**Background**

A start-up that writes control software for arm prostheses needs its first hands with users. Partner clinics will fit them to volunteers and use them on the bench. The product is a left bionic prosthetic hand with five driven digits, on a wrist fitting that tilts. Volunteers pick up small objects, point, make a fist and carry a bag by its handle.

**Goals**

- Thumb, index and middle finger can each be commanded alone. The thumb moves between a position beside the palm and one opposite the fingers.
- A fingertip pinch holds 0.2 kg. Four hooked fingers carry a 10 kg handle (100 N).
- Objects are held for minutes at a time, and the grip stays when the supply is cut.
- An empty hand goes from open to fist within 1.6 s.
- The host computer reads how hard thumb, index and middle finger pull.
- The wrist is set by hand, from nearly straight to at least 35 degrees back, and holds there under the handle's load.
- A clinic technician can change a fingertip pad or a drive with hand tools.

**Constraints**

- At most 240 mm from the wrist end of the palm to the middle fingertip, 95 mm across the knuckles and 52 mm thick without the thumb.
- At most 800 g with the wrist fitting.
- It screws onto the arm bracket's M12 x 1.5 stud. The forearm offers no other room.
- An outside 9 V supply; the drives together take at most 10 W. Power and serial link share one lead.
- Dry indoor use.
- 25 hands a year, each for at most €8,000 in parts and assembly. The maker is a small precision machine shop. It can spend no more than €2,000 on any one tool, and one fitter builds all the hands.

**Design reasoning**

**What the hand has to hold**

- Pinch: 0.2 kg weighs 2 N. With two pads and a friction of 0.5, each pad must press with 2 N / (2 x 0.5) = 2 N.
- Hook: 100 N over four fingers is 25 N each, halfway along a 35 mm first link. On a 6 mm knuckle pulley the tendon then pulls 25 x 17.5 / 6 = 73 N.
- Wrist: I take the 100 N square to the hand, 147 mm from the hinge. That is 15 N m and covers every wrist setting.

**Where the drives go, and how many**

| Choice | Taken | Rejected, and why |
|---|---|---|
| Place of the finger drives | In the palm, with tendons | In the fingers: a 13 mm gearmotor is 45 mm long, a first link only 35 mm |
| Number of drives | Five; ring and little finger share one | Six: five flexing units at 18 mm pitch take 89 mm, or 92 mm with the cover's walls. That nearly fills the 95 mm limit and pushes the thumb's swing drive further out, and the price carries another motor |
| Holding the grip | Roller clutches on three drives, a self-locking screw on the fourth | Motor current: the hook asks 0.42 N m of a gearhead rated at 0.3, and a supply cut drops the load |
| Screws on all four | No | Four motors at 0.4 A and 9 V take 14.4 W; the limit is 10 W |

Three like units lie lengthwise in the palm, each with its clutch 15 mm above its motor. They are stepped by 13 mm, so the force levers of thumb and index stand 3 mm beyond the next unit's housing. Tendon and sheath forces close within a unit, so two M2 screws hold it to the frame.

**Fingers that keep their shape in a pinch**

One tendon bends both joints of a digit. A pad 42 mm beyond the outer pin has levers of 77 and 42 mm, a ratio of 1.8. Pulleys of 6 and 3.4 mm radius nearly match it, so a pinch does not fold one joint first. Torsion springs open the joints. Full travel takes (6 + 3.4) x π/2 = 14.8 mm of tendon.

The hardened 3 mm pins run in bronze bushes. Dry indoor use allows open joints without seals. All five digits share the same first link, tip link and tip core, which keeps set-ups few.

**Pull and torque, axis by axis**

A capstan unit gives 0.3 N m x 32/28 x 0.9 / 6.5 mm = 47 N, and 71 N at peak. The thumb's sheath turns about 300 degrees. At a friction of 0.07 it passes on e^(-0.07 x 5.24) = 69 %. Index and middle finger keep 90 and 79 %.

| Axis | Needed | Rated |
|---|---|---|
| Thumb knuckle / outer joint | 0.15 / 0.08 N m | 0.19 / 0.11 N m |
| Index knuckle / outer joint | 0.15 / 0.08 N m | 0.25 / 0.14 N m |
| Middle knuckle / outer joint | 0.15 / 0.08 N m | 0.22 / 0.13 N m |
| Ring and little finger | to close; the screw then holds | about 53 N for both tendons (estimate) |
| Thumb swing | about 0.025 N m (50 g, 50 mm out) | 0.1 N m |

The needs leave out the return springs. The thumb's drive lies furthest from the thumb, which gives its sheath a nearly straight run across the palm before the loop outside.

**Locking without current**

Load from a finger wedges two rollers at 10 degrees between cam and ring. The motor's side first pushes them free, then drives the cam. The wedge locks above a friction of tan 5° = 0.09. The grease gives about 0.11, so it is part of the brake and must not be swapped.

The shared drive is an M4 x 0.7 screw. Its lead angle is about 3.6 degrees, below the friction angle, so it locks itself. Gears of 28 and 20 teeth speed it up: 750 rpm x 1.4 x 0.7 mm gives 12 mm/s unloaded. Turned round, the pair would give 6 mm/s and take 2.4 s.

Each of its two tendons ends in a sprung plunger, so one finger closes on when the other is blocked. The slider travels 20.8 mm: 14.8 for the fingers and 6 to bring both plungers onto solid stops. The handle therefore does not hang on springs.

**A thumb that swings round the palm's edge**

The swing axis lies 37 degrees off the hand's length. A 10 mm gearmotor lies on it, and a hollow shaft in two ball bearings takes the thumb's load. Horns stop the carrier at both ends of its 90 degrees. A grip presses the opposed thumb onto one horn, not into the gearhead.

**A stiff palm and a toothed wrist**

The hook load acts about 42 mm above the 2.5 mm frame. That is 4.2 N m, which would bend the frame alone by more than 2 mm over 100 mm. A tie bar on the palm side closes the box.

At the wrist, a friction joint with two faces of 6.3 mm mean radius and a friction of 0.15 would need about 8 kN of clamping, too much for a knob. A sliding 18-tooth lock is used instead. It engages every 20 degrees, at 2, 22 and 42 degrees back. Its flanks carry 15 N m / 4.5 mm / 54 mm² = 62 MPa.

**How 25 a year are made**

| Pieces | Material | Process, and what it asks |
|---|---|---|
| Frame, plates, links, housings, slider | 7075 | Milled or turned; bearing bores and their pilots in one set-up |
| Adapter tube, button | 6061 | Turned |
| Clutch ring, input, cam | O1 tool steel | Cut soft, hardened, ground |
| Joint pins | 420 stainless | Turned, hardened, ground |
| Pinions; large gears | 303 stainless; 7075 | Hobbed, with broached D bores |
| Tilt lock | 42CrMo4 | Turned, hobbed |
| Bushes, slider nut; plungers, adjusters | Phosphor bronze; brass | Turned |
| Pulleys | Acetal | Turned |
| Covers, thumb cap, tip cores | PA12 | Printed from powder; 0.25 mm gaps at fitted seats |
| Tip sleeves | Silicone | Cast round the cores |

Injection-moulded covers lose because their steel tools would pass the €2,000 limit.

Bought parts include gearmotors with encoders, flanged ball bearings, a thrust bearing, rollers, strain gauges, magnets, rope, pins and screws.

**Leads and tendons**

The controller lies between frame and back cover, and its sockets stand up through windows in the frame. All leads but the supply lead stay in the palm; only tendons cross finger joints. The supply lead is clamped in a grommet beside the wrist. Tendons are 0.6 mm rope in 1.5 mm sheaths. Crimping needs a tail of about 7 mm on the back of the tip link. Left there it would snag, and its cut wires would prick, so each tendon is trimmed at the crimp and sealed smooth with a drop of epoxy. The ferrule itself still stands nearly 2 mm out of the link and can catch on cloth. Before release the tip link needs a smooth guard round it, which isn't in the model yet. On the three capstan units the sheath bears on a gauged lever, which reads the pull.

**Building and opening it**

1. Build the digits and drive units on the bench.
2. Screw the drives to the frame, then fit the controller and plug in the leads of drives and sensors while both ends of the palm are open.
3. Add the fingers and crimp, trim and seal their tendons at the tip links, then add wrist and supply lead.
4. Fit pillar, tie bar and covers, then seat the thumb and crimp, trim and seal its tendon.
5. Hang the hand in the wrist fitting.

Holes of 2.5 mm in the controller let a key reach the drive screws behind it. These sit 3.5 mm deep in the drives but can back out only 2.2 mm before they meet the controller, so it may have to come off too. A new drive also needs its tendon threaded, crimped, trimmed and sealed.

**Check against the brief**

| Target | Verdict |
|---|---|
| Three digits alone, thumb beside or opposite | Met: separate drives, 90 degree swing |
| 0.2 kg pinch | To be tested; the thumb's knuckle has the least margin, 0.19 against 0.15 N m before its spring |
| 10 kg handle | To be tested; 73 N x 6.5 mm = 0.47 N m a clutch, estimated to hold 1 N m. It assumes that the fingers share evenly; the worst share, and whether rope and crimps bear it, must still be worked out |
| Grip lasts for minutes, and stays without supply | To be tested; clutches and screw hold without current, but between its horns only the gear ratio holds the thumb's swing. The torque that turns that gearhead backward has yet to be found |
| Fist in 1.6 s | To be tested; 14.8 mm at 10.5 mm/s is 1.4 s for the slowest pair |
| Pull readings | To be tested; the thumb's gauge sits before a 31 % sheath loss |
| Wrist 35 degrees back, holding | Angle met, 42 degrees; load to be tested |
| Service with hand tools | To be tested; a new pad means opening the outer joint |
| 240 / 95 / 52 mm | Met: 215 / 85 / 46.4 mm |
| 800 g | To be weighed; planned 640 + 85 = 725 g |
| M12 x 1.5 stud, no other room on the forearm | Met: the adapter tube has 9.7 mm of this thread, and drives and controller sit in the palm |
| 9 V, 10 W, one lead | 9 V and one lead met. 10 W to be tested: the drives' own current limits add up to 1.95 A, or 17.6 W, so the controller shares out 1.1 A among the drives, and one reaches its peak only while others rest. 1.1 A x 9 V = 9.9 W, which is also what all five take at their rating. That leaves 0.1 W for errors in current and voltage, so the draw must still be measured |
| Dry indoor use | Met; the open joints must stay dry |
| €8,000 a hand, €2,000 a tool, 25 a year by one fitter | Not costed; printed covers, shared digit parts and the shared drive serve it. Parts and tools need quotes, and the hours for 25 hands must be set against one fitter's year |

Another weak spot must still change. The hand has no stop button of its own, so the supply's switch cuts the drives. That leaves a trapped finger gripped: before release the hand needs a way to stop the drives and open the digits that also works when the supply is dead, but that no chance touch can set off under the handle's load. This need is missed, and the model has no such release. Still to be worked out is how a part worked by hand lets out up to 14.8 mm of each tendon, at a pull of up to 73 N, past clutches and screw that are made to hold it, and where that part fits in a full palm.

design.py (build123d, millimetres) builds the pieces and their assembly, and ends with product, the parts list, where each made piece names the folder of its shop programs. Its other words: bodies: what moves as one, the first standing still; joins: how the copies of a body hold; joints: a tree, each at 0 in the pose drawn; stops: copies that meet at the end of a range; couples: gears, screws, belts and cables; springs: their two ends; cables: drawn only; order: each copy with the way it comes from, and how far; show: about six seconds of the product at work; stands: false if it is held, hung or bolted down; mounted: what a wall, door or bench holds; carries: the load of its use; yearly: how many are made in a year; spec: the ratings, loads, sizes and flows of such a product; drives: what moves each axis; tools: tool points with their payload; harnesses: wires and cables with their ends, holds and runs, cut to length. Part 1 of 3:

FILE: design.py
"""Tendon-driven left prosthetic hand: five digits, eleven joints, five motors, on a tilt adapter."""
import functools
import math

from build123d import *


# Hand frame: X from the wrist to the fingers, Y to the thumb side, Z out of the palm.
HAND_HEIGHT, HAND_YAW, HAND_DIP, HAND_ROLL = 98, -17, 14, 139

# Threads and fits
PITCH = {1.6: 0.35, 2: 0.4, 2.5: 0.45, 3: 0.5, 4: 0.7, 5: 0.8, 6: 1, 12: 1.5}
CLEAR = {1.6: 1.8, 2: 2.2, 2.5: 2.7, 3: 3.2, 4: 4.3, 5: 5.3}  # ISO 273, fine
CAP_HEAD = {1.6: 3, 2: 3.8}  # ISO 4762
SUNK_HEAD = 2.24  # ISO 10642: head diameter over thread diameter
LEAD = 0.3  # lead-in chamfer
PLAY, PRESS, GLUE_GAP, END_PLAY, PRINT_GAP = 0.04, 0.03, 0.02, 0.1, 0.25

# Digits. Link frame: x along the link from its pin, y along the pin, z to the palm side.
LINK_D, LINK_W, LINK_L = 16, 15, 35
TONGUE_W, TONGUE_R, FORK_W, SLOT_W, SLOT_DEEP = 9.8, 6.2, 10, 6.2, 7
SHOULDER, CHEEK_R, STOP_Z = 5, 4.6, -2
RELIEF_X, RELIEF_R, TIP_RELIEF_R = 8.5, 4, 2.1
PIN_D, PIN_L, PIN_THREAD_L = 3, 12.5, 3.6
BUSH_D, BUSH_L, BUSH_FLANGE_D, BUSH_FLANGE_T, BUSH_RECESS_D = 5, (TONGUE_W - SLOT_W) / 2, 6.4, 0.4, 6.8
# The pulleys stand in the ratio of a pad's levers about the two joints, so a digit keeps its shape in a pinch.
KNUCKLE_PULLEY_R, OUTER_PULLEY_R, PULLEY_W, PULLEY_HUB_D, PULLEY_RIM_D, GROOVE_W = 6, 3.4, 6, 8, 2 * SLOT_DEEP - 0.6, 1.3
TENDON_D, SHEATH_D, TENDON_Y, TENDON_Z = 0.6, 1.5, -1.9, 5.6
LINK_HOLLOW_D, LINK_BORE_D, LINK_BORE_AT = 6, 2.8, (-1.6, 4.7)
TIP_ROPE_Y, TIP_ROPE_SLANT, TIP_ROPE_SEAT, TAIL_L = TENDON_Y + TENDON_D / 2, 55, 10.5, 7
KNUCKLE_WIRE, OUTER_WIRE, SPRING_D, SPRING_TURNS, SPRING_LEG, SPRING_Y = 0.7, 0.6, 10.7, 4, 11, (-0.35, 2.65)
LEG_HOLE_D = 1.5
LEG_HOLE_Z = (LEG_HOLE_D - SPRING_D) / 2
KNUCKLE_L, THUMB_BASE_L, SPIGOT_D, SPIGOT_L, DOWEL_D, DOWEL_AT = 17, 14, 6, 1.4, 2, (4.4, -3)  # spigot and dowel
DOWEL_SEAT = DOWEL_D + GLUE_GAP
THUMB_INLET, THUMB_INLET_WALL = (-6.5, -2.1), -5.7
TIP_L, TENON_D, TENON_W, TENON_L, TIP_SCREW_X = 12, 6, 4.4, 6, 9  # tenon and screw
FERRULE_D, FERRULE_L, FERRULE_SEAT_D = 2, 3, 2.1
# Sections of the tips: x, z, lean, radius. The bend stands for a finger's last joint.
CORE = [(12, 0, 0, 6.3), (17, 0, 0, 6.1), (22, 0, 2, 5.4), (27, 0.3, 8, 4.8), (32, 1.4, 15, 5), (37, 3, 18, 5), (41, 4.3, 18, 4.2), (43.5, 5.1, 18, 2.7), (44.3, 5.4, 18, 1.2)]
PLAIN_SLEEVE = [(12, 0, 0, 7.7), (17, 0, 0, 7.4), (22, 0, 2, 7), (27, 0.1, 8, 6.6), (32, 1.4, 15, 7.1), (37, 3.1, 18, 7.4), (42, 4.7, 18, 6.6), (45.5, 5.4, 18, 4.7), (47.3, 5.6, 18, 2.6), (47.8, 5.7, 18, 0.8)]
INDEX_SLEEVE = [(12, 0, 0, 7.7), (18, 0, 0, 7.4), (24, 0, 3, 7), (29, 0.4, 10, 6.9), (35, 2.2, 17, 7.6), (40, 3.9, 18, 7.8), (45, 5.3, 18, 6.8), (48.5, 6.1, 18, 4.8), (50.4, 6.4, 18, 2.6), (51, 6.5, 18, 0.8)]
THUMB_SLEEVE = [(12, 0, 0, 7.7), (18, 0, 0, 7.3), (24, 0, 3, 6.9), (30, 0.7, 10, 6.8), (36, 2.4, 16, 7.2), (42, 4.2, 17, 7.2), (48, 5.6, 15, 6.4), (52, 6.2, 14, 5), (54.4, 6.5, 14, 2.8), (55, 6.6, 14, 0.8)]
CUFF_D, CUFF_X = 16.6, (12.5, 22)
BLISTER_X, BLISTER_Z, BLISTER_R = (16, 32), -5.9, 2.8
CREASE, CREASE_R = (29.5, 0.6, 12, 7.3), 0.9
# Knuckle pins in the hand frame, and each digit's two angles as it stands.
KNUCKLES = {"index": (130, 26, 8), "middle": (132, 4.5, 8), "ring": (126, -17, 10), "little": (116, -39, 11)}
SLACK, BENT, CURLED, FLEX = 5, 37, 41, 90
POSE = {"thumb": (SLACK, BENT), "index": (BENT, BENT), "middle": (CURLED, CURLED), "ring": (SLACK, SLACK), "little": (SLACK, SLACK)}
TENDON_TRAVEL = (KNUCKLE_PULLEY_R + OUTER_PULLEY_R) * math.radians(FLEX)

# Frame, knuckle bar and wrist
FLOOR, FRAME_T, FRAME_BOSS_D, FRAME_BOSS_H = -14, 2.5, 5, 2.2
FRAME_BACK = FLOOR - FRAME_T
FRAME_OUTLINE = [(2.5, -23, 1), (9, -44.5, 4), (99, -44.5, 3), (99, -26, 3.2), (109, -25, 3), (109, -3.5, 3.2), (115, -2, 1.5), (115, 11, 3), (113, 15, 3.2), (113, 27, 3), (88, 26.5, 4), (72, 38, 5), (48.5, 38, 1.5), (44, 28, 4), (33, 28, 4), (29, 35, 3), (23, 34, 3), (2.5, 12, 1)]
FRAME_WINDOWS = [(15, 37, -24, -10), (17.6, 23.5, -12, 10), (31, 35.4, -13, 5), (44, 48.4, -23, -13), (18, 22.4, 13, 23), (11.3, 15.7, -42, -30), (48, 66, 24.5, 32.4), (76, 82.5, 5, 16), (88, 103, -9, 21), (83, 89.5, -39, -28)]  # sockets and pinions
FRAME_LIGHTENING = [(31, 69, -41, -31.5), (56, 92, -23, -13), (43, 83, -8, 2), (32, 72, 12, 20.5)]
WINDOW_R = 2.1
BAR_TOP, BAR_EDGES, BAR_WEB, BAR_BACK = 8.3, (32.4, 13, -3, -25, -44.5), 2.5, (107, 107, 103, 93)
BAR_ARCHES, BAR_CORNER, BAR_WEB_TOP = [(-27, -4.5, 1), (10, 19, -2)], (5.4, 10), 1  # the webs end under the lock nuts, for a spanner
BAR_FEET = [(109.5, 22.8), (110.5, 4), (96, -31), (96, -40)]
WRIST_PLATE_X, WRIST_PLATE_T, WRIST_PLATE_R, WRIST_EAR_Y, WRIST_FEET_Y = 3.5, 5, 11, -26, (-10, 0, 8)
WRIST_FEET = [(WRIST_PLATE_X + WRIST_PLATE_T / 2, y) for y in WRIST_FEET_Y]
DISC_D, DISC_X, DISC_T, NECK_D, WRIST_PCD = 30, -11.5, 2.5, 18, 11
STUD_D, STUD_L = 16, 9
TIE_Y, TIE_Z, TIE_W, TIE_T = -7, 16.8, 8, 2
TIE_SCREWS = [(WRIST_PLATE_X + WRIST_PLATE_T / 2, TIE_Y), (BAR_BACK[2] + 3, TIE_Y)]
LEAD_AT, GROMMET_D, GROMMET_BORE, GROMMET_SQUEEZE = (-18.5, -3), 6, 2.8, 0.6
SADDLE_W, SADDLE_Z, SADDLE_PITCH, SADDLE_THREAD_L = 14.4, (LEAD_AT[1] - GROMMET_SQUEEZE / 2, 1), 10.2, 4.5
SADDLE_SCREWS = [(WRIST_PLATE_X + WRIST_PLATE_T / 2, LEAD_AT[0] + side * SADDLE_PITCH / 2) for side in (1, -1)]
PILLAR_D, PILLAR_TOP = 5, KNUCKLES["middle"][2] + BAR_TOP
ADJUSTER_D, ADJUSTER_FLATS, ADJUSTER_HEAD, ADJUSTER_L, NUT_T, SOCKET_D, ROPE_HOLE_D = 5, (4, 3), 4, 8, 1.5, 1.6, 1  # flats: across, long

# Covers. Outline corners: x, y, radius, and how far the corner draws in toward the back.
SEAM, PALM_TOP, PAD_TOP, BACK_TOP, WALL, PALM_EDGE_R, BACK_EDGE_R = -6, 19, 22.5, -23.4, 1.5, 4.5, 4.5
OUTLINE = [(0, -23, 8, 0, 0), (6.5, -49, 8, 0, 1), (102, -48.5, 6, 0, 0.5), (102.5, -30.5, 5, 0, 0), (112, -27, 5, 0, 0), (112.5, -8.5, 5, 0, 0), (118.5, -4, 5, 0, 0), (118.5, 13, 5, 0, -1), (116, 19, 5, 0, -2), (116, 37.5, 6, 0, -9.5),
           (96, 34.5, 5, -2, -7), (64.5, 60, 6, 1, -8), (39, 36.5, 6, 0, -6), (27.5, 48, 7, 1, -7), (0, 17, 14, 0, -4)]
PAD_EDGE = [(118.5, 10, 5), (88, 29, 10), (60, 28, 10), (0, 0, 6)]
BACK_SECTIONS = [(0, 0, 0), (4, 0.1, 0), (8, 0.32, 0), (12, 0.62, 0.05), (15, 0.86, 0.6), (16.8, 0.97, 2.3), (17.4, 1, BACK_EDGE_R)]  # depth, share of the draw, inset
PALM_SCREWS, RECESS_D, RECESS_DEEP = [(14, 1.5), (110.3, 8.3)], (9, 7), 1.2
PALM_DIMPLE, DIMPLE_DEEP = [(85, 12, 1.5), (102, 12.5, 1.2), (100, 16.5, 1.5), (88, 21, 2)], 0.6
PALM_DOTS = [((59.6, 55.5, 3), (0.68, -0.73, 0)), ((111, 37.5, 16), (0, -1, -0.5))]
BACK_SCREWS = [(27.6, -27.6), (79.6, -40.5), (26, 31), (108.5, 13.5)]
COVER_HOLE_D = 2.4  # ISO 273, medium, for M2 in the sintered covers
WINDOW_X, WINDOW_Y = (-14, 9), -10
SHEATH_EXIT = ((59.5, 54.5, -8.5), (-0.48, 0.88, 0.14))

# Controller
BOARD_T, KEY_HOLE_D, SUPPLY_VOLTS = 1, 2.5, 9
BOARD_Z = FRAME_BACK - FRAME_BOSS_H - BOARD_T
BOARD_OUTLINE = [(9.5, -24, 1), (34, -24, 1), (34, -41, 1), (73, -41, 1), (73, -35, 1), (83, -35, 1), (83, -41, 1), (92.5, -41, 1), (92.5, -23, 1), (105, -23, 1), (105, 21, 1), (86, 21, 1), (70, 33, 1), (46, 33, 1), (41, 26, 1), (28, 23.4, 1), (21.4, 23.4, 1), (9.5, 11.5, 1)]
BOARD_SCREWS = [(12.5, -7), (47, 8), (64, -27), (85.2, 8), (98, -15)]
SOCKETS = {"supply": (19.5, -17, 90), "thumb motor": (99.5, -3, 90), "index motor": (91.5, -3, 90), "middle motor": (79.3, 10.5, 90), "slider motor": (86.6, -33.5, 90), "swing motor": (99.5, 12, 90),
           "thumb ends": (33.7, -17, 90), "index ends": (20, -5.6, 90), "middle ends": (20, 2.5, 90), "slider ends": (27, -17, 90), "swing ends": (61, 27.8, 0),
           "thumb gauge": (91.5, 7, 90), "index gauge": (91.5, 15.5, 90), "middle gauge": (53, 29.2, 0)}

# Drive units. Unit frame: x along the motor from the gear plate's back, z up from the motor's axis.
MOTOR_D, MOTOR_H, MOTOR_SHAFT_D, MOTOR_PILOT_D, MOTOR_PILOT_L, MOTOR_PCD, SHAFT_FLAT = 13, 6.8, 3, 6, 1.4, 10, 0.4
CAPSTAN_MOTOR_L, SLIDER_MOTOR_L = (24, 19, 2), (14, 31, 2)  # gearhead, motor, encoder
MOTOR_SCREWS = [(s * MOTOR_PCD / 2 * math.cos(math.pi / 4), -s * MOTOR_PCD / 2 * math.sin(math.pi / 4)) for s in (1, -1)]
UNITS = {"thumb": (49, -18), "index": (36, 0), "middle": (23, 18)}  # the thumb's lies furthest from the thumb, for a nearly straight run to its loop
SLIDER_UNIT = (20, -36)
PLATE_W, PLATE_T, PLATE_R, FOOT_Y = 17, 4, 2, 6.5
MODULE, BACKLASH, GEAR_W, GEAR_HUB_D, GEAR_HUB_L, GEAR_X = 0.5, 0.05, 3, 8, 4, -1
PINION_TEETH, WHEEL_TEETH, SLIDER_TEETH, SCREW_TEETH = 28, 32, 28, 20
CLUTCH_Z, SCREW_Z = MODULE * (PINION_TEETH + WHEEL_TEETH) / 2, MODULE * (SCREW_TEETH + SLIDER_TEETH) / 2
GEAR_FACE, GEAR_MOUTH = GEAR_X - GEAR_HUB_L - GEAR_W, (3.2, 0.4)  # the mouth leads the shaft in and clears the end of its flat
MF63, MF83, MF84, MF85, FLANGE_T = (3, 6, 2.5, 7.2), (3, 8, 2.5, 9.2), (4, 8, 3, 9.2), (5, 8, 2.5, 9.2), 0.6  # flanged ball bearings: bore, outside, width, flange
THRUST_D, THRUST_T, THRUST_WASHER_T = 6, 3.5, 1  # thrust ball bearing F3-6M
SMALL_JOURNAL, LARGE_JOURNAL, PINION_JOURNAL = (size[0] - GLUE_GAP for size in (MF63, MF84, MF85))  # rings this thin bear no press fit
SMALL_SEAT, LARGE_SEAT = MF63[1] + GLUE_GAP, MF84[1] + GLUE_GAP
RING_D, RING_BORE, RING_L, RING_EAR_R, RING_SCREW = 16, 13, 9, 2, 5.9
PILOT_L, PILOT_BORE, PILOT_FLOOR = 1.2, 9.5, 0.5
RING_SCREWS = [(RING_SCREW, RING_SCREW), (-RING_SCREW, -RING_SCREW)]
# The clutch is packed with freewheel grease (Isoflex LDS 18 Special A, friction about 0.11). Its wedge locks from 0.09, and the motor frees it up to 0.17.
ROLLER_D, ROLLER_L, ROLLER_ANGLE, WEDGE_ANGLE, ROLLER_X = 2.5, 4, 32, 10, 6.7
ROLLER_U, ROLLER_V = ((RING_BORE - ROLLER_D) / 2 * f(math.radians(ROLLER_ANGLE)) for f in (math.sin, math.cos))
CAM_R = ROLLER_U / math.sin(math.radians(ROLLER_ANGLE - WEDGE_ANGLE)) - ROLLER_D / 2
CAM_OFFSET = ROLLER_U / math.tan(math.radians(ROLLER_ANGLE - WEDGE_ANGLE)) - ROLLER_V
CAM_W, CAM_NOTCH_W, CAM_NOTCH_U, CLUTCH_DISC_D = 6.4, 2.6, 1.4, 12.6
TOOTH_U, TOOTH_ANGLE, NOSE_W, NOSE_U = 3.9, 41, 1.6, 1.9
INPUT_X, CAM_X = (5.1, 5.4, 6.6, 10.6), (6.8, 10.8, 11.6, 11.9)  # collar, disc, teeth; cam, disc, collar
CLUTCH_SPRING_D, CLUTCH_SPRING_WIRE, CLUTCH_SPRING_L = 1.2, 0.15, 2 * ROLLER_U - ROLLER_D
HOUSING_X = PLATE_T + RING_L
GAP_X, HOUSING_END, WEB_Y, WEB_FOOT = (16.5, 23.5), 26.5, (7.5, 9.5), (5.8, -4.8)
MOTOR_GAP, KEEPERS, KEEPER_X = 0.5, [(-RING_SCREW, RING_SCREW), (-RING_SCREW, -RING_SCREW)], 20.2
CAM_GROOVE_X, CAM_SHAFT_END, CAM_FLAT = HOUSING_END + FLANGE_T + END_PLAY, 28.8, 0.5
CAPSTAN_R, CAPSTAN_D, CAPSTAN_X, CAPSTAN_SCREW_X, DRUM_X, ROPE_X = 6.5, 14.2, (16.7, 23.3), 18.6, (20.5, 22.5), 21
ANCHOR, BEND_R, BEND_X = (21.8, -0.5, -4.2), 3.5, 21.3  # where the tendon's stop bears, and the bend that leads the tendon from there onto the drum
BEND_AT = (-math.sqrt((CAPSTAN_R - BEND_R) ** 2 - (ANCHOR[2] + BEND_R) ** 2), ANCHOR[2] + BEND_R)
LEVER_T, LEVER_HEAD_T, LEVER_GAP, LEVER_BEAM_Z, LEVER_ROPE_Z = 2.2, 2.7, 0.3, (-4.8, 3.5), 5.6
LEVER_SCREWS = [(18.3, -6.65), (21.7, -6.65)]
MAGNET_D, MAGNET_T, MAGNET_R, LONG_MAGNET_L, LONG_MAGNET_SUNK = 2, 1, 5.5, 5, 1.5
HALL_REACH, HALL_REACH_ANGLE = 2, 35  # a switch trips this far before a disc magnet, or a gear's long magnet, faces it
SWING_HALL_Z = 1.2  # the horns leave the swing no overrun, so its switches stand nearer and trip before them
BRIDGE_X, BRIDGE_SIDE, GEAR_BOARD_X = (-6.4, -4.4), [(3.5, -6, 4), (PLATE_W / 2, 3, 3), (PLATE_W / 2, 7.9, 1.7)], -10
PINION_COLLAR = GEAR_X - (BRIDGE_X[0] + MF85[2] - FLANGE_T)
SPACER_D, SPACER_BORE, SPACER_L, SPACERS = 3, 1.7, BRIDGE_X[0] - GEAR_BOARD_X, [(-6.8, 6.2), (6.8, 6.2)]
GEAR_BOARD_Z, GEAR_BOARD_WIRES = (3.8, 19.5), (0, 10)
END_PLATE_X, WIRE_HOLE_D, ROD_D, ROD_L, ROD_Z, SLIDER_PLATE_TOP = 52, 7.5, 3, 55, 17.8, 21
SLIDER_L, SLIDER_OPEN_X, SLIDER_STEM_W, BARREL_D, BARREL_BORE, BARREL_Y, BARREL_Z, BARREL_FLOOR = 25, 26, 7, 7.4, 5.2, 4.6, 22, 1.5
NUT_D, NUT_L, NUT_END = 5.5, 8, 20.5
THRUST_X, COLLAR_D, COLLAR_T, RELIEF_L = END_PLATE_X + THRUST_WASHER_T - THRUST_T, 5.6, 1.2, 1.5
THREAD_X = (PLATE_T + FLANGE_T + 0.3, THRUST_X - COLLAR_T - RELIEF_L)
PLUNGER_D, PLUNGER_L, PLUNGER_STEM_D, PLUNGER_BORE, PLUNGER_TRAVEL, KEEPER_Z = 5, 4, 3, 1.5, 6, 23.3
SLIDER_TRAVEL = TENDON_TRAVEL + PLUNGER_TRAVEL  # it draws both plungers onto their stops even in a full fist; the fingers then hang on the screw
BARREL_SPRING_WIRE, BARREL_SPRING_L = 0.7, SLIDER_L - BARREL_FLOOR - PLUNGER_L
SLIDER_BOARD_Y, SLIDER_BOARD_Z, SLIDER_BOARD_WIRES, BOARD_SLOT_W, BOARD_SLOT_DEEP, SLIDER_MAGNET = 5.7, (7.5, 17.3), (8, 10), 1.2, 1.5, (11, 14.5)

# Thumb swing. Its frame: x along the axis toward the middle finger, y out through the window, z out of the palm.
SWING_AT, SWING_SLANT, SWING = (73, 41, 5), -37, 90
THUMB_X, THUMB_PIN_Z, THUMB_TWIST = 12, 37, 30
LUGS, LUG_R, BASE_Z, SILL_Y = [(-16.5, -13.5), (-6, -3), (9, 14)], 6.5, (-11, -8), 9
LEG_X, LEG_Y, LEG_SCREWS = 0, (-12, -5), [(3.2, -8.5), (10.8, -8.5)]
EAR_TOP, SLIT_W, CLAMP_SCREW_Y = 3.5, 1.6, -9
SWING_MOTOR_D, SWING_MOTOR_X, SWING_MOTOR_L, SWING_SHAFT_D, SWING_SHAFT_L = 10, -0.5, (19, 16, 3), 2, 11
SWING_FLAT, SWING_FLAT_X, HORN_W = 0.3, (-11.5, -5), 2.5
HUB_X, HUB_R, CARRIER_W, ARM_Z, NECK_X = (-13, -6.5), 4.4, 14, (7.5, 11.5), (-2, 8)
HUB_MAGNETS, SWING_GROOVE_X = (-11.5, -8), LUGS[1][1] + FLANGE_T + END_PLAY
SEAT_Z, SEAT_R, SEAT_SCREW_X, SEAT_DOWEL = (18, THUMB_PIN_Z - THUMB_BASE_L), (4.3, 7.5), 0.8, (5.8, -3.3)
CAP_ENDS, CAP_TOP, CAP_EDGE_R = [(SEAT_SCREW_X, 5.6), (13.5, 10.5)], 26, 3.5
SWING_BOARD_X, SWING_BOARD_Z, SWING_BOARD_WIRES_Z, SWING_BOARD_SCREWS = (-17.3, -2.2), (-11, 4.5), -5.5, [(-14.9, -8.3), (-4.6, -8.3)]

# Tilt adapter. Its frame: x toward the hand from the hinge, y along the hinge.
TILT_X, TILT_NOW, TILT = -21, -2, 45
BLADE_W, BLADE_R, BLADE_FLANGE_D, BLADE_FLANGE_T = 8, 7.5, 20, 1.5
FORK_D, FORK_L, FORK_SLOT_L, FORK_FLAT_Y, FORK_FLAT_L, FORK_SPIGOT_L, FORK_BORE, FORK_BORE_L = 23, 41, 22, 10, 30, 20, 11, 28
TUBE_D, TUBE_L, TUBE_BORE, TUBE_SCREW_X = 26, 30, 20, -55
TUBE_BORE_L, ARM_THREAD, ARM_SCREW_X = FORK_SPIGOT_L + 0.3, 12, -66  # for the M12 x 1.5 stud of prosthetic wrist fittings
BUTTON_D, BUTTON_X, BUTTON_ANGLE, EYE_D, EYE_X = 7, -26, 45, 3.5, -21
KNOB_D, KNOB_H, KNOB_DOME_R, KNOB_Y, KNOB_RING_D, KNOB_RING_H = 15, 6.5, 10, 15.5, 18, 8
KNOB_SIDE = KNOB_H - KNOB_DOME_R + math.sqrt(KNOB_DOME_R ** 2 - (KNOB_D / 2) ** 2)
LOCK_TEETH, LOCK_BACKLASH, LOCK_GRIP, LOCK_SEAT_D = 18, 0.02, 3, 13  # the lock stands LOCK_GRIP deep in both blade and cheek
LOCK_Y, KNOB_STROKE = BLADE_W / 2 + LOCK_GRIP, LOCK_GRIP + 0.4
HINGE_D, HINGE_L = MODULE * (LOCK_TEETH - 2), KNOB_Y + LOCK_Y - 2 * LOCK_GRIP
KNOB_RING_T, KNOB_RING_SPIGOT_L, KNOB_SPRING_D, KNOB_SPRING_WIRE, KNOB_SPRING_L = KNOB_Y - KNOB_STROKE - FORK_FLAT_Y, 2.8, 11, 0.7, KNOB_Y - LOCK_Y

BLOCK_AT, BLOCK_YAW, BLOCK_SIZE = (87.8, -133.6), 33, (38.3, 40, 41)

X, Y, Z = Vector(1, 0, 0), Vector(0, 1, 0), Vector(0, 0, 1)
CUT = Mode.SUBTRACT
ON_BASE = (Align.CENTER, Align.CENTER, Align.MIN)


# Sketches and features that many pieces share

def aim(at, way):
    """The place of a round piece whose own z axis points that way."""
    return Plane(origin=at, z_dir=way).location


def outline(corners, plane=Plane.XY):
    """A polygon from (u, v) or (u, v, corner radius)."""
    points = [c[:2] for c in corners]
    if sum(a[0] * b[1] - b[0] * a[1] for a, b in zip(points, points[1:] + points[:1])) < 0:
        points.reverse()
    with BuildSketch(plane, mode=Mode.PRIVATE) as sketch:
        Polygon(*points, align=None)
        for radius in sorted({c[2] for c in corners if len(c) > 2 and c[2]}):
            fillet([v for v in sketch.vertices() if any(c[2:] == (radius,) and math.dist(c[:2], (v.X, v.Y)) < 0.001 for c in corners)], radius)
    return sketch.sketch


def oblong(u0, u1, v0, v1, radius=0, plane=Plane.XY):
    return outline([(u0, v0, radius), (u1, v0, radius), (u1, v1, radius), (u0, v1, radius)], plane)


def drop(ends, z):
    """Two circles (x, radius) and what lies between their tangents."""
    (x0, r0), (x1, r1) = ends
    lean = math.asin((r1 - r0) / (x1 - x0))
    a, b = ([(x - r * math.sin(lean), side * r * math.cos(lean)) for side in (1, -1)] for x, r in ends)
    with BuildSketch(Plane.XY.offset(z), mode=Mode.PRIVATE) as sketch:
        with BuildLine():
            ThreePointArc(a[0], (x0 - r0, 0), a[1])
            Line(a[1], b[1])
            ThreePointArc(b[1], (x1 + r1, 0), b[0])
            Line(b[0], a[0])
        make_face()
    return sketch.sketch


def inset(corners, by):
    """An anticlockwise outline of (u, v, radius), moved inward."""
    moved = []
    for before, here, after in zip(corners[-1:] + corners, corners, corners[1:] + corners[:1]):
        a, b = (Vector(*here[:2]) - Vector(*before[:2])).normalized(), (Vector(*after[:2]) - Vector(*here[:2])).normalized()
        point = Vector(*here[:2]) + Z.cross(a + b) * by / (1 + a.dot(b))
        moved.append((point.X, point.Y, here[2] - math.copysign(1, a.cross(b).Z) * by))
    return moved


def turned(*steps, axis=Axis.Z):
    """Revolves a profile of (place along the axis, diameter), closed on the axis."""
    points = [(steps[0][0], 0), *((at, d / 2) for at, d in steps), (steps[-1][0], 0)]
    revolve(outline(points, Plane.XY if axis == Axis.X else Plane.ZX), axis)


def block(x0, x1, y0, y1, z0, z1, mode=Mode.ADD):
    extrude(oblong(x0, x1, y0, y1, plane=Plane.XY.offset(z0)), z1 - z0, mode=mode)


def aims(at, way):
    return [aim(point, way) for point in (at if isinstance(at, list) else [at])]


def boss(at, way, d, height, mode=Mode.ADD):
    with Locations(*aims(at, way)):
        Cylinder(d / 2, height, align=ON_BASE, mode=mode)


def hole(at, way, d, depth, lead=0):
    """A hole from at (a point or a list of points), going that way, with a 45 degree lead-in."""
    boss(at, way, d, depth, CUT)
    if lead:
        with Locations(*aims(at, way)):
            Cone(d / 2 + lead, d / 2, lead, align=ON_BASE, mode=CUT)


def blind_thread(at, way, size, depth):
    """A tapped hole, drilled two pitches deeper than its thread."""
    hole(at, way, size, depth)
    hole(at, way, size - PITCH[size], depth + 2 * PITCH[size])


def sunk_hole(at, way, size, depth, d=None):
    d = d or CLEAR[size]
    hole(at, way, d, depth, (SUNK_HEAD * size - d) / 2)


def d_section(d, flat):
    """A round with a flat on its +x side: the bore for a shaft that has that flat."""
    with BuildSketch(mode=Mode.PRIVATE) as sketch:
        Circle(d / 2)
        add(oblong(d / 2 - flat + GLUE_GAP / 2, d, -d, d), mode=CUT)
    return sketch.sketch


def bolt_circle(d, count, start=45):
    return [(d / 2 * math.cos(a), d / 2 * math.sin(a)) for a in (math.radians(start + 360 * k / count) for k in range(count))]


# Digits

def cut_tongue(x, slot_from=-LINK_D):
    """The inner half of a finger joint at x: two cheeks for the bushes, and between them room for pulley and spring."""
    far = x + LINK_D
    with BuildSketch(Plane.XZ, mode=Mode.PRIVATE) as waste:
        add(oblong(x - SHOULDER, far, -LINK_D, LINK_D))
        with Locations((x - LINK_D / 2, 0)):
            SlotCenterToCenter(LINK_D, 2 * TONGUE_R, mode=CUT)
    extrude(waste.sketch, LINK_D, both=True, mode=CUT)
    block(x - SHOULDER, far, -SLOT_W / 2, SLOT_W / 2, -LINK_D, LINK_D, CUT)
    extrude(oblong(-SLOT_W / 2, SLOT_W / 2, slot_from, LINK_D, 1.6, Plane.YZ.offset(x - SLOT_DEEP)), SLOT_DEEP - SHOULDER, mode=CUT)
    for side in (1, -1):
        block(x - SHOULDER, far, side * TONGUE_W / 2, side * LINK_D, -LINK_D, LINK_D, CUT)
        hole((x, side * TONGUE_W / 2, 0), -side * Y, BUSH_RECESS_D, BUSH_FLANGE_T)
        hole((x, side * (TONGUE_W / 2 - BUSH_FLANGE_T), 0), -side * Y, BUSH_D, BUSH_L, LEAD / 2)
    hole((x, SPRING_Y[0], LEG_HOLE_Z), -X, LEG_HOLE_D, SPRING_LEG + 1)


def cut_fork(relief_r):
    """The outer half of a finger joint at the origin. The square back of its cheeks is the stop."""
    with BuildSketch(Plane.XZ, mode=Mode.PRIVATE) as waste:
        add(outline([(-LINK_D, STOP_Z), (-SHOULDER, STOP_Z), (-CHEEK_R, 0), (0, 0), (0, CHEEK_R), (RELIEF_X + relief_r, CHEEK_R, relief_r), (RELIEF_X + relief_r, LINK_D), (-LINK_D, LINK_D)]))
        Circle(CHEEK_R, mode=CUT)
    extrude(waste.sketch, LINK_D, both=True, mode=CUT)
    block(-LINK_D, SLOT_DEEP, -FORK_W / 2, FORK_W / 2, -LINK_D, LINK_D, CUT)
    for side in (1, -1):
        block(-LINK_D, 2 * LINK_L, side * LINK_W / 2, side * LINK_D, -LINK_D, LINK_D, CUT)
        hole((0, side * LINK_W / 2, 0), -side * Y, PIN_D, LINK_W / 2, (SUNK_HEAD * 2 - PIN_D) / 2)
    hole((SLOT_DEEP, SPRING_Y[1], LEG_HOLE_Z), X, LEG_HOLE_D, SPRING_LEG + 1 - SLOT_DEEP)


def digit_base(length, slot_from=-LINK_D):
    with BuildPart(mode=Mode.PRIVATE) as part:
        end, spigot = -length - SPIGOT_L, SPIGOT_D - PLAY
        turned((end, spigot - 2 * LEAD), (end + LEAD, spigot), (-length, spigot), (-length, LINK_D), (TONGUE_R + 1, LINK_D), axis=Axis.X)
        cut_tongue(0, slot_from)
        hole((end, 0, 0), X, 3, length + SPIGOT_L - SLOT_DEEP)
        hole((-length, *DOWEL_AT), X, DOWEL_SEAT, 4, LEAD)
    return part.part


def make_knuckle():
    with BuildPart() as part:
        add(digit_base(KNUCKLE_L))
        hole((-KNUCKLE_L, TENDON_Y, TENDON_Z), X, LEG_HOLE_D, KNUCKLE_L - SLOT_DEEP)
    return part.part


def make_thumb_base():
    with BuildPart() as part:
        add(digit_base(THUMB_BASE_L, THUMB_INLET_WALL))
        hole((*THUMB_INLET, -LINK_D / 2), Z, SOCKET_D, 1.8)
        hole((*THUMB_INLET, -LINK_D / 2), Z, ROPE_HOLE_D - 0.2, LINK_D / 2)
    return part.part


def make_first_link():
    with BuildPart() as part:
        turned((-SHOULDER, LINK_D), (LINK_L + TONGUE_R + 1, LINK_D), axis=Axis.X)
        cut_fork(RELIEF_R)
        cut_tongue(LINK_L)
        hole((SLOT_DEEP, 0, 0), X, LINK_HOLLOW_D, LINK_L - 2 * SLOT_DEEP)
        hole((SLOT_DEEP, *LINK_BORE_AT), X, LINK_BORE_D, LINK_L - 2 * SLOT_DEEP)
    return part.part


TIP_ROPE = Rot(Y=TIP_ROPE_SLANT) * aim((TIP_ROPE_SEAT, TIP_ROPE_Y, OUTER_PULLEY_R), X)


def make_tip_link():
    """The tendon runs straight from the pulley out through its back, where pliers reach the ferrule."""
    with BuildPart() as part:
        end = TIP_L + TENON_L
        turned((-SHOULDER, LINK_D), (TIP_L, LINK_D), (TIP_L, TENON_D), (end - LEAD, TENON_D), (end, TENON_D - 2 * LEAD), axis=Axis.X)
        cut_fork(TIP_RELIEF_R)
        for side in (1, -1):
            block(TIP_L, end, side * TENON_W / 2, side * TENON_D, -TENON_D, TENON_D, CUT)
        hole((SLOT_DEEP, 0, 0), X, 4.5, TIP_SCREW_X - SLOT_DEEP)
        hole((SLOT_DEEP, 0, 0), X, 2.4, end)
        hole(TIP_ROPE.position, Plane(TIP_ROPE).z_dir, FERRULE_SEAT_D, FERRULE_L)
        hole(TIP_ROPE.position, -Plane(TIP_ROPE).z_dir, ROPE_HOLE_D, TIP_ROPE_SEAT)
    return part.part


def tip_body(sections):
    """A smooth solid through round sections that follow the bend of the tip."""
    with BuildPart(mode=Mode.PRIVATE) as part:
        for x, z, lean, radius in sections:
            with BuildSketch(Plane((x, 0, z), x_dir=(Y + Z).rotate(Axis.Y, -lean), z_dir=X.rotate(Axis.Y, -lean))):
                Circle(radius)
        loft()
    return part.part


def core_socket():
    """The room in a tip core for tenon and screw."""
    with BuildPart(mode=Mode.PRIVATE) as part:
        with BuildSketch(Plane.YZ.offset(TIP_L)):
            Circle(TENON_D / 2 + PRINT_GAP)
            Rectangle(TENON_W + 2 * PRINT_GAP, 2 * TENON_D, mode=Mode.INTERSECT)
        extrude(amount=TENON_L + PRINT_GAP)
        boss((TIP_L, 0, 0), X, 1.7, 15)
    return part.part


def make_tip_core():
    with BuildPart() as part:
        add(tip_body(CORE))
        add(core_socket(), mode=CUT)
    return part.part


def sleeve_body(sections, cuff=False, blister=False):
    """Thumb and index have a blister on their back, the other sleeves a crease at their bend."""
    with BuildPart(mode=Mode.PRIVATE) as part:
        add(tip_body(sections))
        if cuff:
            revolve(outline([(CUFF_X[0], 0), (CUFF_X[1], 0), (CUFF_X[1], CUFF_D / 2, 2), (CUFF_X[0], CUFF_D / 2, 2)]), Axis.X)
        if blister:
            (near, far), end_r = BLISTER_X, BLISTER_R - 0.3
            revolve(outline([(near, 0), (far, 0), (far, BLISTER_R, end_r), (near, BLISTER_R, end_r)], Plane.XZ.shift_origin((0, 0, BLISTER_Z))), Axis((0, 0, BLISTER_Z), X))
        else:
            x, z, lean, radius = CREASE
            with Locations(aim((x, 0, z), X.rotate(Axis.Y, -lean))):
                Torus(radius, CREASE_R, mode=CUT)
    return part.part


def sleeve(sections, **details):
    with BuildPart() as part:
        add(sleeve_body(sections, **details))
        add(tip_body(CORE), mode=CUT)
    return part.part


def make_plain_sleeve():
    return sleeve(PLAIN_SLEEVE)


def make_index_sleeve():
    return sleeve(INDEX_SLEEVE, blister=True)


def make_thumb_sleeve():
    return sleeve(THUMB_SLEEVE, cuff=True, blister=True)


def make_joint_pin():
    """It slides into the fork, and a countersunk screw in each end keeps it there."""
    with BuildPart() as part:
        d = PIN_D - PLAY
        turned((0, d), (PIN_L - LEAD, d), (PIN_L, d - LEAD))
        hole((0, 0, 0), Z, 2 - PITCH[2], PIN_L)
        for at, way in ((0, Z), (PIN_L, -Z)):
            hole((0, 0, at), way, 2, PIN_THREAD_L)
    return part.part


def make_bush():
    with BuildPart() as part:
        turned((0, BUSH_FLANGE_D), (BUSH_FLANGE_T, BUSH_FLANGE_D), (BUSH_FLANGE_T, BUSH_D + PRESS), (BUSH_L - LEAD, BUSH_D + PRESS), (BUSH_L, BUSH_D - LEAD))
        hole((0, 0, 0), Z, PIN_D, BUSH_L)
    return part.part


def pulley(radius):
    """The tendon takes one turn in the groove; the hub is the return spring's arbor.
    The rims run half a tendon's thickness from the floors of slot and fork, so a slack turn can't leave the groove."""
    with BuildPart() as part:
        rim, root, near, far = PULLEY_RIM_D, 2 * radius - TENDON_D, TENDON_Y - GROOVE_W / 2, TENDON_Y + GROOVE_W / 2
        back = 2 * TENDON_Y + PULLEY_W / 2
        turned((-PULLEY_W / 2, rim), (near, rim), (near, root), (far, root), (far, rim), (back, rim), (back, PULLEY_HUB_D), (PULLEY_W / 2 - LEAD, PULLEY_HUB_D), (PULLEY_W / 2, PULLEY_HUB_D - 2 * LEAD))
        hole((0, 0, PULLEY_W / 2), -Z, PIN_D, PULLEY_W)
    return part.part


def make_knuckle_pulley():
    return pulley(KNUCKLE_PULLEY_R)


def make_outer_pulley():
    return pulley(OUTER_PULLEY_R)


def make_return_spring(wire, angle):
    """A torsion spring, as it sits in a joint bent by angle. It is wound about y. The outer joint's is weaker, as its pulley is smaller."""
    turns, span, radius = SPRING_TURNS + angle / 360, SPRING_Y[1] - SPRING_Y[0], (SPRING_D - wire) / 2
    with BuildPart() as part:
        start = Vector(-SPRING_LEG, SPRING_Y[0], -radius)
        with BuildLine():
            count = 2 * math.ceil(3 * turns)
            coil = [Vector(0, SPRING_Y[0] + span * k / count, -radius).rotate(Axis.Y, -360 * turns * k / count) for k in range(count + 1)]
            Line(start, coil[0])
            for k in range(0, count, 2):
                ways = [(X + Y * span / (2 * math.pi * radius * turns) * (0 < n < count)).rotate(Axis.Y, -360 * turns * n / count) for n in (k, k + 1, k + 2)]
                Spline(*coil[k:k + 3], tangents=ways)
            Line(coil[-1], coil[-1] + X.rotate(Axis.Y, -angle) * SPRING_LEG)
        with BuildSketch(Plane(start, z_dir=X)):
            Circle(wire / 2)
        sweep()
    return part.part


def make_adjuster():
    """A hollow M3 screw that takes the sheath's end; screwing it out tightens the tendon.
    The little finger's tendon is set by the slider's home and the ring finger's to match it; the thumb's slack is wound onto its capstan."""
    with BuildPart() as part:
        across, long = ADJUSTER_FLATS
        turned((-ADJUSTER_L, 2.4), (-ADJUSTER_L + LEAD, 3), (-1, 3), (-1, 2.3), (0, 2.3), (0, ADJUSTER_D), (ADJUSTER_HEAD - long, ADJUSTER_D))
        with BuildSketch(Plane.XY.offset(ADJUSTER_HEAD)):
            RegularPolygon(across / 2, 6, major_radius=False)
        extrude(amount=-long)
        hole((0, 0, ADJUSTER_HEAD), -Z, SOCKET_D, 3, LEAD)
        hole((0, 0, -ADJUSTER_L), Z, ROPE_HOLE_D + 0.2, 6)
        hole((0, 0, ADJUSTER_HEAD), -Z, ROPE_HOLE_D, ADJUSTER_HEAD + ADJUSTER_L)
    return part.part


# Palm

def unit_feet():
    """Where the drive units are screwed to the frame."""
    plates = [*UNITS.values(), SLIDER_UNIT, (SLIDER_UNIT[0] + END_PLATE_X, SLIDER_UNIT[1])]
    return [(x + PLATE_T / 2, y + side * FOOT_Y) for x, y in plates for side in (1, -1)]


def bracket_feet():
    return [tuple(Vector(*SWING_AT) + Vector(*at).rotate(Axis.Z, SWING_SLANT))[:2] for at in LEG_SCREWS]


def large_feet():
    return [*BAR_FEET, *bracket_feet(), PALM_SCREWS[0], *WRIST_FEET]


def make_frame():
    with BuildPart() as part:
        extrude(outline(FRAME_OUTLINE, Plane.XY.offset(FRAME_BACK)), FRAME_T)
        with BuildSketch(Plane.XY.offset(FRAME_BACK)):
            for window in FRAME_WINDOWS + FRAME_LIGHTENING:
                add(oblong(*window, WINDOW_R))
        extrude(amount=FRAME_T, mode=CUT)
        boss([(*at, FRAME_BACK) for at in BOARD_SCREWS + BACK_SCREWS], -Z, FRAME_BOSS_D, FRAME_BOSS_H)
        hole([(*at, FLOOR) for at in BOARD_SCREWS + BACK_SCREWS], -Z, 2, FRAME_T + FRAME_BOSS_H)
        sunk_hole([(*at, FRAME_BACK) for at in unit_feet()], Z, 2, FRAME_T)
        sunk_hole([(*at, FRAME_BACK) for at in large_feet()], Z, 3, FRAME_T)
    return part.part


def make_knuckle_bar():
    with BuildPart() as part:
        for k, (x, y, z) in enumerate(KNUCKLES.values()):
            block(BAR_BACK[k], x - KNUCKLE_L, BAR_EDGES[k + 1], BAR_EDGES[k], FLOOR, z + BAR_TOP)
            if k > 1:
                block(BAR_BACK[k], BAR_BACK[k - 1], BAR_EDGES[k], BAR_EDGES[k] + BAR_WEB, FLOOR, list(KNUCKLES.values())[k - 1][2] + BAR_WEB_TOP)
        across = Plane.YZ.offset(BAR_BACK[-1])
        for y0, y1, top in BAR_ARCHES:
            extrude(oblong(y0, y1, FLOOR - 10, top, 3.5, across), 30, mode=CUT)
        extrude(outline([(BAR_EDGES[0] - BAR_CORNER[0], FLOOR), (BAR_EDGES[0], FLOOR), (BAR_EDGES[0], FLOOR + BAR_CORNER[1])], across), 30, mode=CUT)
        for back, (x, y, z) in zip(BAR_BACK, KNUCKLES.values()):
            face = x - KNUCKLE_L
            sunk_hole((back, y, z), X, 3, face - back)
            hole((face, y, z), -X, SPIGOT_D, SPIGOT_L + 0.2, LEAD)
            hole((face, y + DOWEL_AT[0], z + DOWEL_AT[1]), -X, DOWEL_D + 0.1, face - back)
            hole((face, y + TENDON_Y, z + TENDON_Z), -X, 3, face - back)
        for at in BAR_FEET:
            blind_thread((*at, FLOOR), Z, 3, 6.5)
        blind_thread((*PALM_SCREWS[1], PILLAR_TOP), -Z, 2, 4)
        block(BAR_BACK[2], KNUCKLES["ring"][0], TIE_Y - TIE_W / 2 - 0.3, BAR_EDGES[2], TIE_Z, PAD_TOP, CUT)
        blind_thread((*TIE_SCREWS[1], TIE_Z), -Z, 3, 5)
    return part.part


def make_wrist_plate():
    with BuildPart() as part:
        r, ear_top, front = WRIST_PLATE_R, SADDLE_Z[0], WRIST_PLATE_X + WRIST_PLATE_T
        extrude(outline([(WRIST_EAR_Y, FLOOR), (r, FLOOR), (r, r, 7), (TIE_W - r, r, 3.2), (TIE_W - r, TIE_Z), (-r, TIE_Z), (-r, ear_top), (WRIST_EAR_Y, ear_top)], Plane.YZ.offset(WRIST_PLATE_X)), WRIST_PLATE_T)
        hole((WRIST_PLATE_X, 0, 0), X, SPIGOT_D, WRIST_PLATE_T, LEAD)
        hole((WRIST_PLATE_X, *LEAD_AT), X, GROMMET_D, WRIST_PLATE_T)
        blind_thread([(*at, ear_top) for at in SADDLE_SCREWS], -Z, 2, SADDLE_THREAD_L)
        for at in bolt_circle(WRIST_PCD, 4):
            hole((front, *at), -X, CLEAR[3], WRIST_PLATE_T)
        for at in WRIST_FEET:
            blind_thread((*at, FLOOR), Z, 3, 6.5)
        blind_thread((*TIE_SCREWS[0], TIE_Z), -Z, 3, 5)
    return part.part


def make_lead_clamp():
    """Squeezes the grommet onto the supply lead, so that no pull reaches the plug."""
    with BuildPart() as part:
        y, z = LEAD_AT
        block(WRIST_PLATE_X, WRIST_PLATE_X + WRIST_PLATE_T, y - SADDLE_W / 2, y + SADDLE_W / 2, *SADDLE_Z)
        hole((WRIST_PLATE_X, y, z - GROMMET_SQUEEZE), X, GROMMET_D, WRIST_PLATE_T)
        hole([(*at, SADDLE_Z[0]) for at in SADDLE_SCREWS], Z, CLEAR[2], SADDLE_Z[1] - SADDLE_Z[0])
    return part.part


def make_tie_bar():
    """Joins wrist and knuckles on the palm side, so that a load in the fingers doesn't bend the frame."""
    with BuildPart() as part:
        with BuildSketch(Plane.XY.offset(TIE_Z)):
            SlotCenterPoint((Vector(TIE_SCREWS[0]) + Vector(TIE_SCREWS[1])) / 2, TIE_SCREWS[1], TIE_W)
        extrude(amount=TIE_T)
        sunk_hole([(*at, TIE_Z + TIE_T) for at in TIE_SCREWS], -Z, 3, TIE_T)
    return part.part


def make_wrist_disc():
    """Four screws pass through its neck and clamp it between the wrist plate and the end of the blade's stud."""
    with BuildPart() as part:
        front, spigot, end = DISC_X + DISC_T, SPIGOT_D - PLAY, WRIST_PLATE_X + 3
        turned((DISC_X, DISC_D - 1), (DISC_X + 0.5, DISC_D), (front - 0.5, DISC_D), (front, DISC_D - 1), (front, NECK_D), (WRIST_PLATE_X, NECK_D), (WRIST_PLATE_X, spigot), (end - LEAD, spigot), (end, spigot - 2 * LEAD), axis=Axis.X)
        hole((DISC_X, 0, 0), X, STUD_D, STUD_L, LEAD)
        hole([(WRIST_PLATE_X, *at) for at in bolt_circle(WRIST_PCD, 4)], -X, CLEAR[3], WRIST_PLATE_X - DISC_X)
    return part.part


def make_pillar():
    with BuildPart() as part:
        turned((FLOOR, PILLAR_D), (PILLAR_TOP - LEAD, PILLAR_D), (PILLAR_TOP, PILLAR_D - 2 * LEAD))
        blind_thread((0, 0, FLOOR), Z, 3, 6.5)
        blind_thread((0, 0, PILLAR_TOP), -Z, 2, 4)
    return part.part


def palm_body(wall):
    """The palm's skin, or the room that lies wall inside it."""
    with BuildPart(mode=Mode.PRIVATE) as part:
        for corners, top in ((OUTLINE, PALM_TOP), (OUTLINE[:7] + PAD_EDGE, PAD_TOP)):
            with BuildPart() as level:
                extrude(outline(inset(corners, wall), Plane.XY.offset(SEAM)), top - wall - SEAM)
                fillet(level.edges().group_by(Axis.Z)[-1], PALM_EDGE_R - wall)
    return part.part


def cut_wrist_openings(down):
    """Openings for neck and grommet; in the palm cover they run down to the seam."""
    for (y, z), d in (((0, 0), NECK_D), (LEAD_AT, GROMMET_D)):
        hole((-1, y, z), X, d + 0.6, WALL + 2)
        if down:
            block(-1, WALL + 1, y - d / 2 - 0.3, y + d / 2 + 0.3, SEAM, z, CUT)


def make_palm_cover():
    with BuildPart() as part:
        add(palm_body(0))
        add(palm_body(WALL), mode=CUT)
        for at, d in zip(PALM_SCREWS, RECESS_D):
            boss((*at, PILLAR_TOP), Z, PILLAR_D + 1, PAD_TOP - PILLAR_TOP)
            with BuildPart() as eye:
                boss((*at, PAD_TOP + 0.5), -Z, d + 4, 0.5 + RECESS_DEEP + WALL)
                fillet(eye.edges().group_by(Axis.Z)[-1], 1.2)
            hole((*at, PAD_TOP + 0.5), -Z, d - 1, RECESS_DEEP + 0.5, 0.6)
            sunk_hole((*at, PAD_TOP - RECESS_DEEP), -Z, 2, 10, COVER_HOLE_D)
        extrude(outline(PALM_DIMPLE, Plane.XY.offset(PAD_TOP - DIMPLE_DEEP)), 2, mode=CUT)
        swing = Plane(Pos(*SWING_AT[:2], SEAM) * Rot(Z=SWING_SLANT))
        extrude(oblong(*WINDOW_X, WINDOW_Y, 20, 2, swing), 40, mode=CUT)
        for x, y, z in KNUCKLES.values():
            with BuildSketch(Plane.YZ.offset(x - KNUCKLE_L - 0.3)):
                with Locations((y, z - 15)):
                    SlotCenterToCenter(30, LINK_D + 0.8, rotation=90)
            extrude(amount=KNUCKLE_L, mode=CUT)
        cut_wrist_openings(down=True)
        for at, way in PALM_DOTS:
            hole(Vector(*at) - Vector(*way), way, 1.2, 5)
    return part.part


def back_body(wall):
    """The back's skin, or the room that lies wall inside it."""
    sections = []
    for depth, share, edge in BACK_SECTIONS:
        corners = [(x + share * dx, y + share * dy, radius) for x, y, radius, dx, dy in OUTLINE]
        z = SEAM - depth * (1 - wall / (SEAM - BACK_TOP))
        sections.append(outline(inset(corners, wall + edge * (1 - wall / BACK_EDGE_R)), Plane.XY.offset(z)))
    return loft(sections, mode=Mode.PRIVATE)


def make_back_cover():
    with BuildPart() as part:
        add(back_body(0))
        add(back_body(WALL), mode=CUT)
        for at in BACK_SCREWS:
            boss((*at, BACK_TOP + 1), Z, FRAME_BOSS_D + 0.6, FRAME_BACK - FRAME_BOSS_H - BACK_TOP - 1)
            sunk_hole((*at, BACK_TOP), Z, 2, 10, COVER_HOLE_D)
        cut_wrist_openings(down=False)
        with BuildSketch(Plane(SHEATH_EXIT[0], x_dir=Z, z_dir=(*SHEATH_EXIT[1][:2], 0))):
            with Locations((5, 0)):
                SlotCenterToCenter(10, SHEATH_D + 0.7)
        extrude(amount=4, both=True, mode=CUT)
    return part.part


def board(sketch, holes=(), d=0):
    with BuildPart() as part:
        extrude(sketch, BOARD_T)
        for at in holes:
            hole((*at, 0), Z, d, BOARD_T)
    return part.part


def make_controller():
    with BuildPart() as part:
        add(board(outline(BOARD_OUTLINE), BOARD_SCREWS, CLEAR[2]))
        hole([(*at, 0) for at in (*unit_feet(), PALM_SCREWS[0]) if part.part.is_inside((*at, BOARD_T / 2))], Z, KEY_HOLE_D, BOARD_T)
    return part.part

def make_gear_hall_board():
    return board(oblong(-PLATE_W / 2 - 0.5, PLATE_W / 2 + 0.5, *GEAR_BOARD_Z, 1), SPACERS, CLEAR[1.6])


def make_slider_hall_board():
    return board(oblong(PLATE_T - BOARD_SLOT_DEEP + 0.1, END_PLATE_X + BOARD_SLOT_DEEP - 0.1, *SLIDER_BOARD_Z, 0.5))


def make_swing_hall_board():
    return board(oblong(-SWING_BOARD_X[1], -SWING_BOARD_X[0], *SWING_BOARD_Z, 1), [(-x, z) for x, z in SWING_BOARD_SCREWS], CLEAR[1.6])


# Drive units

def cut_feet(x):
    for side in (1, -1):
        blind_thread((x + PLATE_T / 2, side * FOOT_Y, -MOTOR_H), Z, 2, 4.2)


def cut_motor_seat():
    hole((PLATE_T, 0, 0), -X, MOTOR_PILOT_D, MOTOR_PILOT_L + 0.2, LEAD)
    hole((PLATE_T, 0, 0), -X, MOTOR_SHAFT_D + 0.6, PLATE_T)
    for at in MOTOR_SCREWS:
        sunk_hole((0, *at), X, 2, PLATE_T)


def upright(top, x=0, radius=PLATE_R):
    """The outline of a plate that stands on the frame."""
    return outline([(-PLATE_W / 2, -MOTOR_H), (PLATE_W / 2, -MOTOR_H), (PLATE_W / 2, top, radius), (-PLATE_W / 2, top, radius)], Plane.YZ.offset(x))


def ring_pilot(at, way, depth):
    """Centres the clutch ring round the bore of the bearings; the near one's flange lies sunk in it."""
    boss(at, way, RING_BORE - PLAY, PILOT_L)
    floor = Vector(*at) + way * PILOT_FLOOR
    hole(floor, way, PILOT_BORE, PILOT_L)
    hole(floor, -way, LARGE_SEAT, PILOT_FLOOR + depth, LEAD)


def make_gear_plate():
    with BuildPart() as part:
        extrude(upright(CLUTCH_Z + PLATE_W / 2), PLATE_T)
        ring_pilot((PLATE_T, 0, CLUTCH_Z), X, PLATE_T)
        cut_motor_seat()
        cut_feet(0)
        for y, z in RING_SCREWS:
            hole((0, y, CLUTCH_Z + z), X, CLEAR[1.6], PLATE_T)
            hole((0, y, CLUTCH_Z + z), X, 3.2, 1.8)
        for at in SPACERS:
            hole((0, *at), X, 1.6, PLATE_T)
    return part.part


def make_pinion_bridge():
    """Carries the pinion's outer bearing, which takes two thirds of the tooth force off the gearhead. The bearing places it before its screws are tightened."""
    with BuildPart() as part:
        back, front = BRIDGE_X
        extrude(outline(BRIDGE_SIDE + [(-y, z, radius) for y, z, radius in BRIDGE_SIDE[::-1]], Plane.YZ.offset(back)), front - back)
        boss([(front, *at) for at in SPACERS], X, SPACER_D, -front)
        hole([(back, *at) for at in SPACERS], X, SPACER_BORE, -back)
        hole((back, 0, 0), X, LARGE_SEAT, front - back, LEAD)
    return part.part


def teeth(count, backlash=BACKLASH, socket=False):
    """The outline of a 20 degree involute spur gear, a tooth on +x, or of the splined socket that takes it."""
    pitch_r, (under, over) = MODULE * count / 2, (1, 1.25) if socket else (1.25, 1)
    base_r, root_r, tip_r = pitch_r * math.cos(math.radians(20)), pitch_r - under * MODULE, pitch_r + over * MODULE
    involute = lambda r: math.tan(a := math.acos(min(base_r / r, 1))) - a
    half = lambda r: (math.pi * MODULE / 2 - backlash) / (2 * pitch_r) + involute(pitch_r) - involute(r)
    point = lambda k, r, side: (r * math.cos(a := 2 * math.pi * k / count + side * half(r)), r * math.sin(a))
    with BuildSketch(mode=Mode.PRIVATE) as sketch:
        with BuildLine():
            for k in range(count):
                for side in (-1, 1):
                    ThreePointArc(*(point(k, r, side) for r in (base_r, pitch_r, tip_r)))
                Line(point(k, tip_r, -1), point(k, tip_r, 1))
                Polyline(point(k, base_r, 1), point(k, root_r, 1), point(k + 1, root_r, -1), point(k + 1, base_r, -1))
        make_face()
    return sketch.sketch


def cut_gear_bore():
    """The flat in the bore carries the torque; a set screw only keeps the gear in its place."""
    extrude(d_section(MOTOR_SHAFT_D, SHAFT_FLAT), GEAR_W + GEAR_HUB_L, dir=Z, mode=CUT)
    for at, way in ((0, Z), (GEAR_W + GEAR_HUB_L, -Z)):
        hole((0, 0, at), way, GEAR_MOUTH[0], GEAR_MOUTH[1])


def gear(count, magnet=False):
    with BuildPart() as part:
        extrude(teeth(count), GEAR_W, dir=Z)
        boss((0, 0, GEAR_W), Z, GEAR_HUB_D, GEAR_HUB_L)
        cut_gear_bore()
        hole((0, 0, GEAR_W + GEAR_HUB_L / 2), X, 2, GEAR_HUB_D / 2)
        if magnet:
            hole((-MAGNET_R, 0, GEAR_W), -Z, MAGNET_D + 0.1, LONG_MAGNET_SUNK)
    return part.part


def make_motor_pinion():
    with BuildPart() as part:
        d, end = PINION_JOURNAL, GEAR_W + GEAR_HUB_L
        extrude(teeth(PINION_TEETH), GEAR_W, dir=Z)
        turned((GEAR_W, MF85[0] + 0.8), (PINION_COLLAR, MF85[0] + 0.8), (PINION_COLLAR, d), (end - LEAD, d), (end, d - 2 * LEAD))
        cut_gear_bore()
    return part.part


def make_slider_gear():
    return gear(SLIDER_TEETH)


def make_gear_wheel():
    return gear(WHEEL_TEETH, magnet=True)


def make_screw_pinion():
    return gear(SCREW_TEETH)


def cut_gear_flat():
    block(GEAR_FACE - 1, GEAR_X - 0.3, -2, 2, MOTOR_SHAFT_D / 2 - SHAFT_FLAT, 2, CUT)


def make_clutch_ring():
    with BuildPart() as part:
        with BuildSketch(Plane.YZ.offset(PLATE_T)):
            with PolarLocations(0, 2, 45):
                add(drop([(-math.hypot(*RING_SCREWS[0]), RING_EAR_R), (0, RING_D / 2)], 0))
        extrude(amount=RING_L)
        for x, way in ((PLATE_T, X), (HOUSING_X, -X)):
            hole((x, 0, 0), way, RING_BORE, RING_L, LEAD)
        for at in RING_SCREWS:
            hole((PLATE_T, *at), X, CLEAR[1.6], RING_L)
    return part.part


def make_clutch_input():
    """Two teeth: their ends push the wedged rollers free, then their noses drive the cam."""
    with BuildPart() as part:
        collar, disc, root, end = INPUT_X
        turned((GEAR_FACE, SMALL_JOURNAL - 2 * LEAD), (GEAR_FACE + LEAD, SMALL_JOURNAL), (collar, SMALL_JOURNAL), (collar, 3.8), (disc, 3.8), (disc, CLUTCH_DISC_D), (root, CLUTCH_DISC_D), axis=Axis.X)
        slope, far = math.tan(math.radians(TOOTH_ANGLE)), CLUTCH_DISC_D
        with BuildSketch(Plane.YZ.offset(root)):
            half = [(NOSE_U, NOSE_W / 2, 0.7), (TOOTH_U, NOSE_W / 2, 0.8), (TOOTH_U, TOOTH_U * slope), (far, far * slope)]
            with PolarLocations(0, 2):
                add(outline(half + [(u, -v, *radius) for u, v, *radius in half[::-1]]))
            Circle(CLUTCH_DISC_D / 2, mode=Mode.INTERSECT)
        extrude(amount=end - root)
        cut_gear_flat()
    return part.part
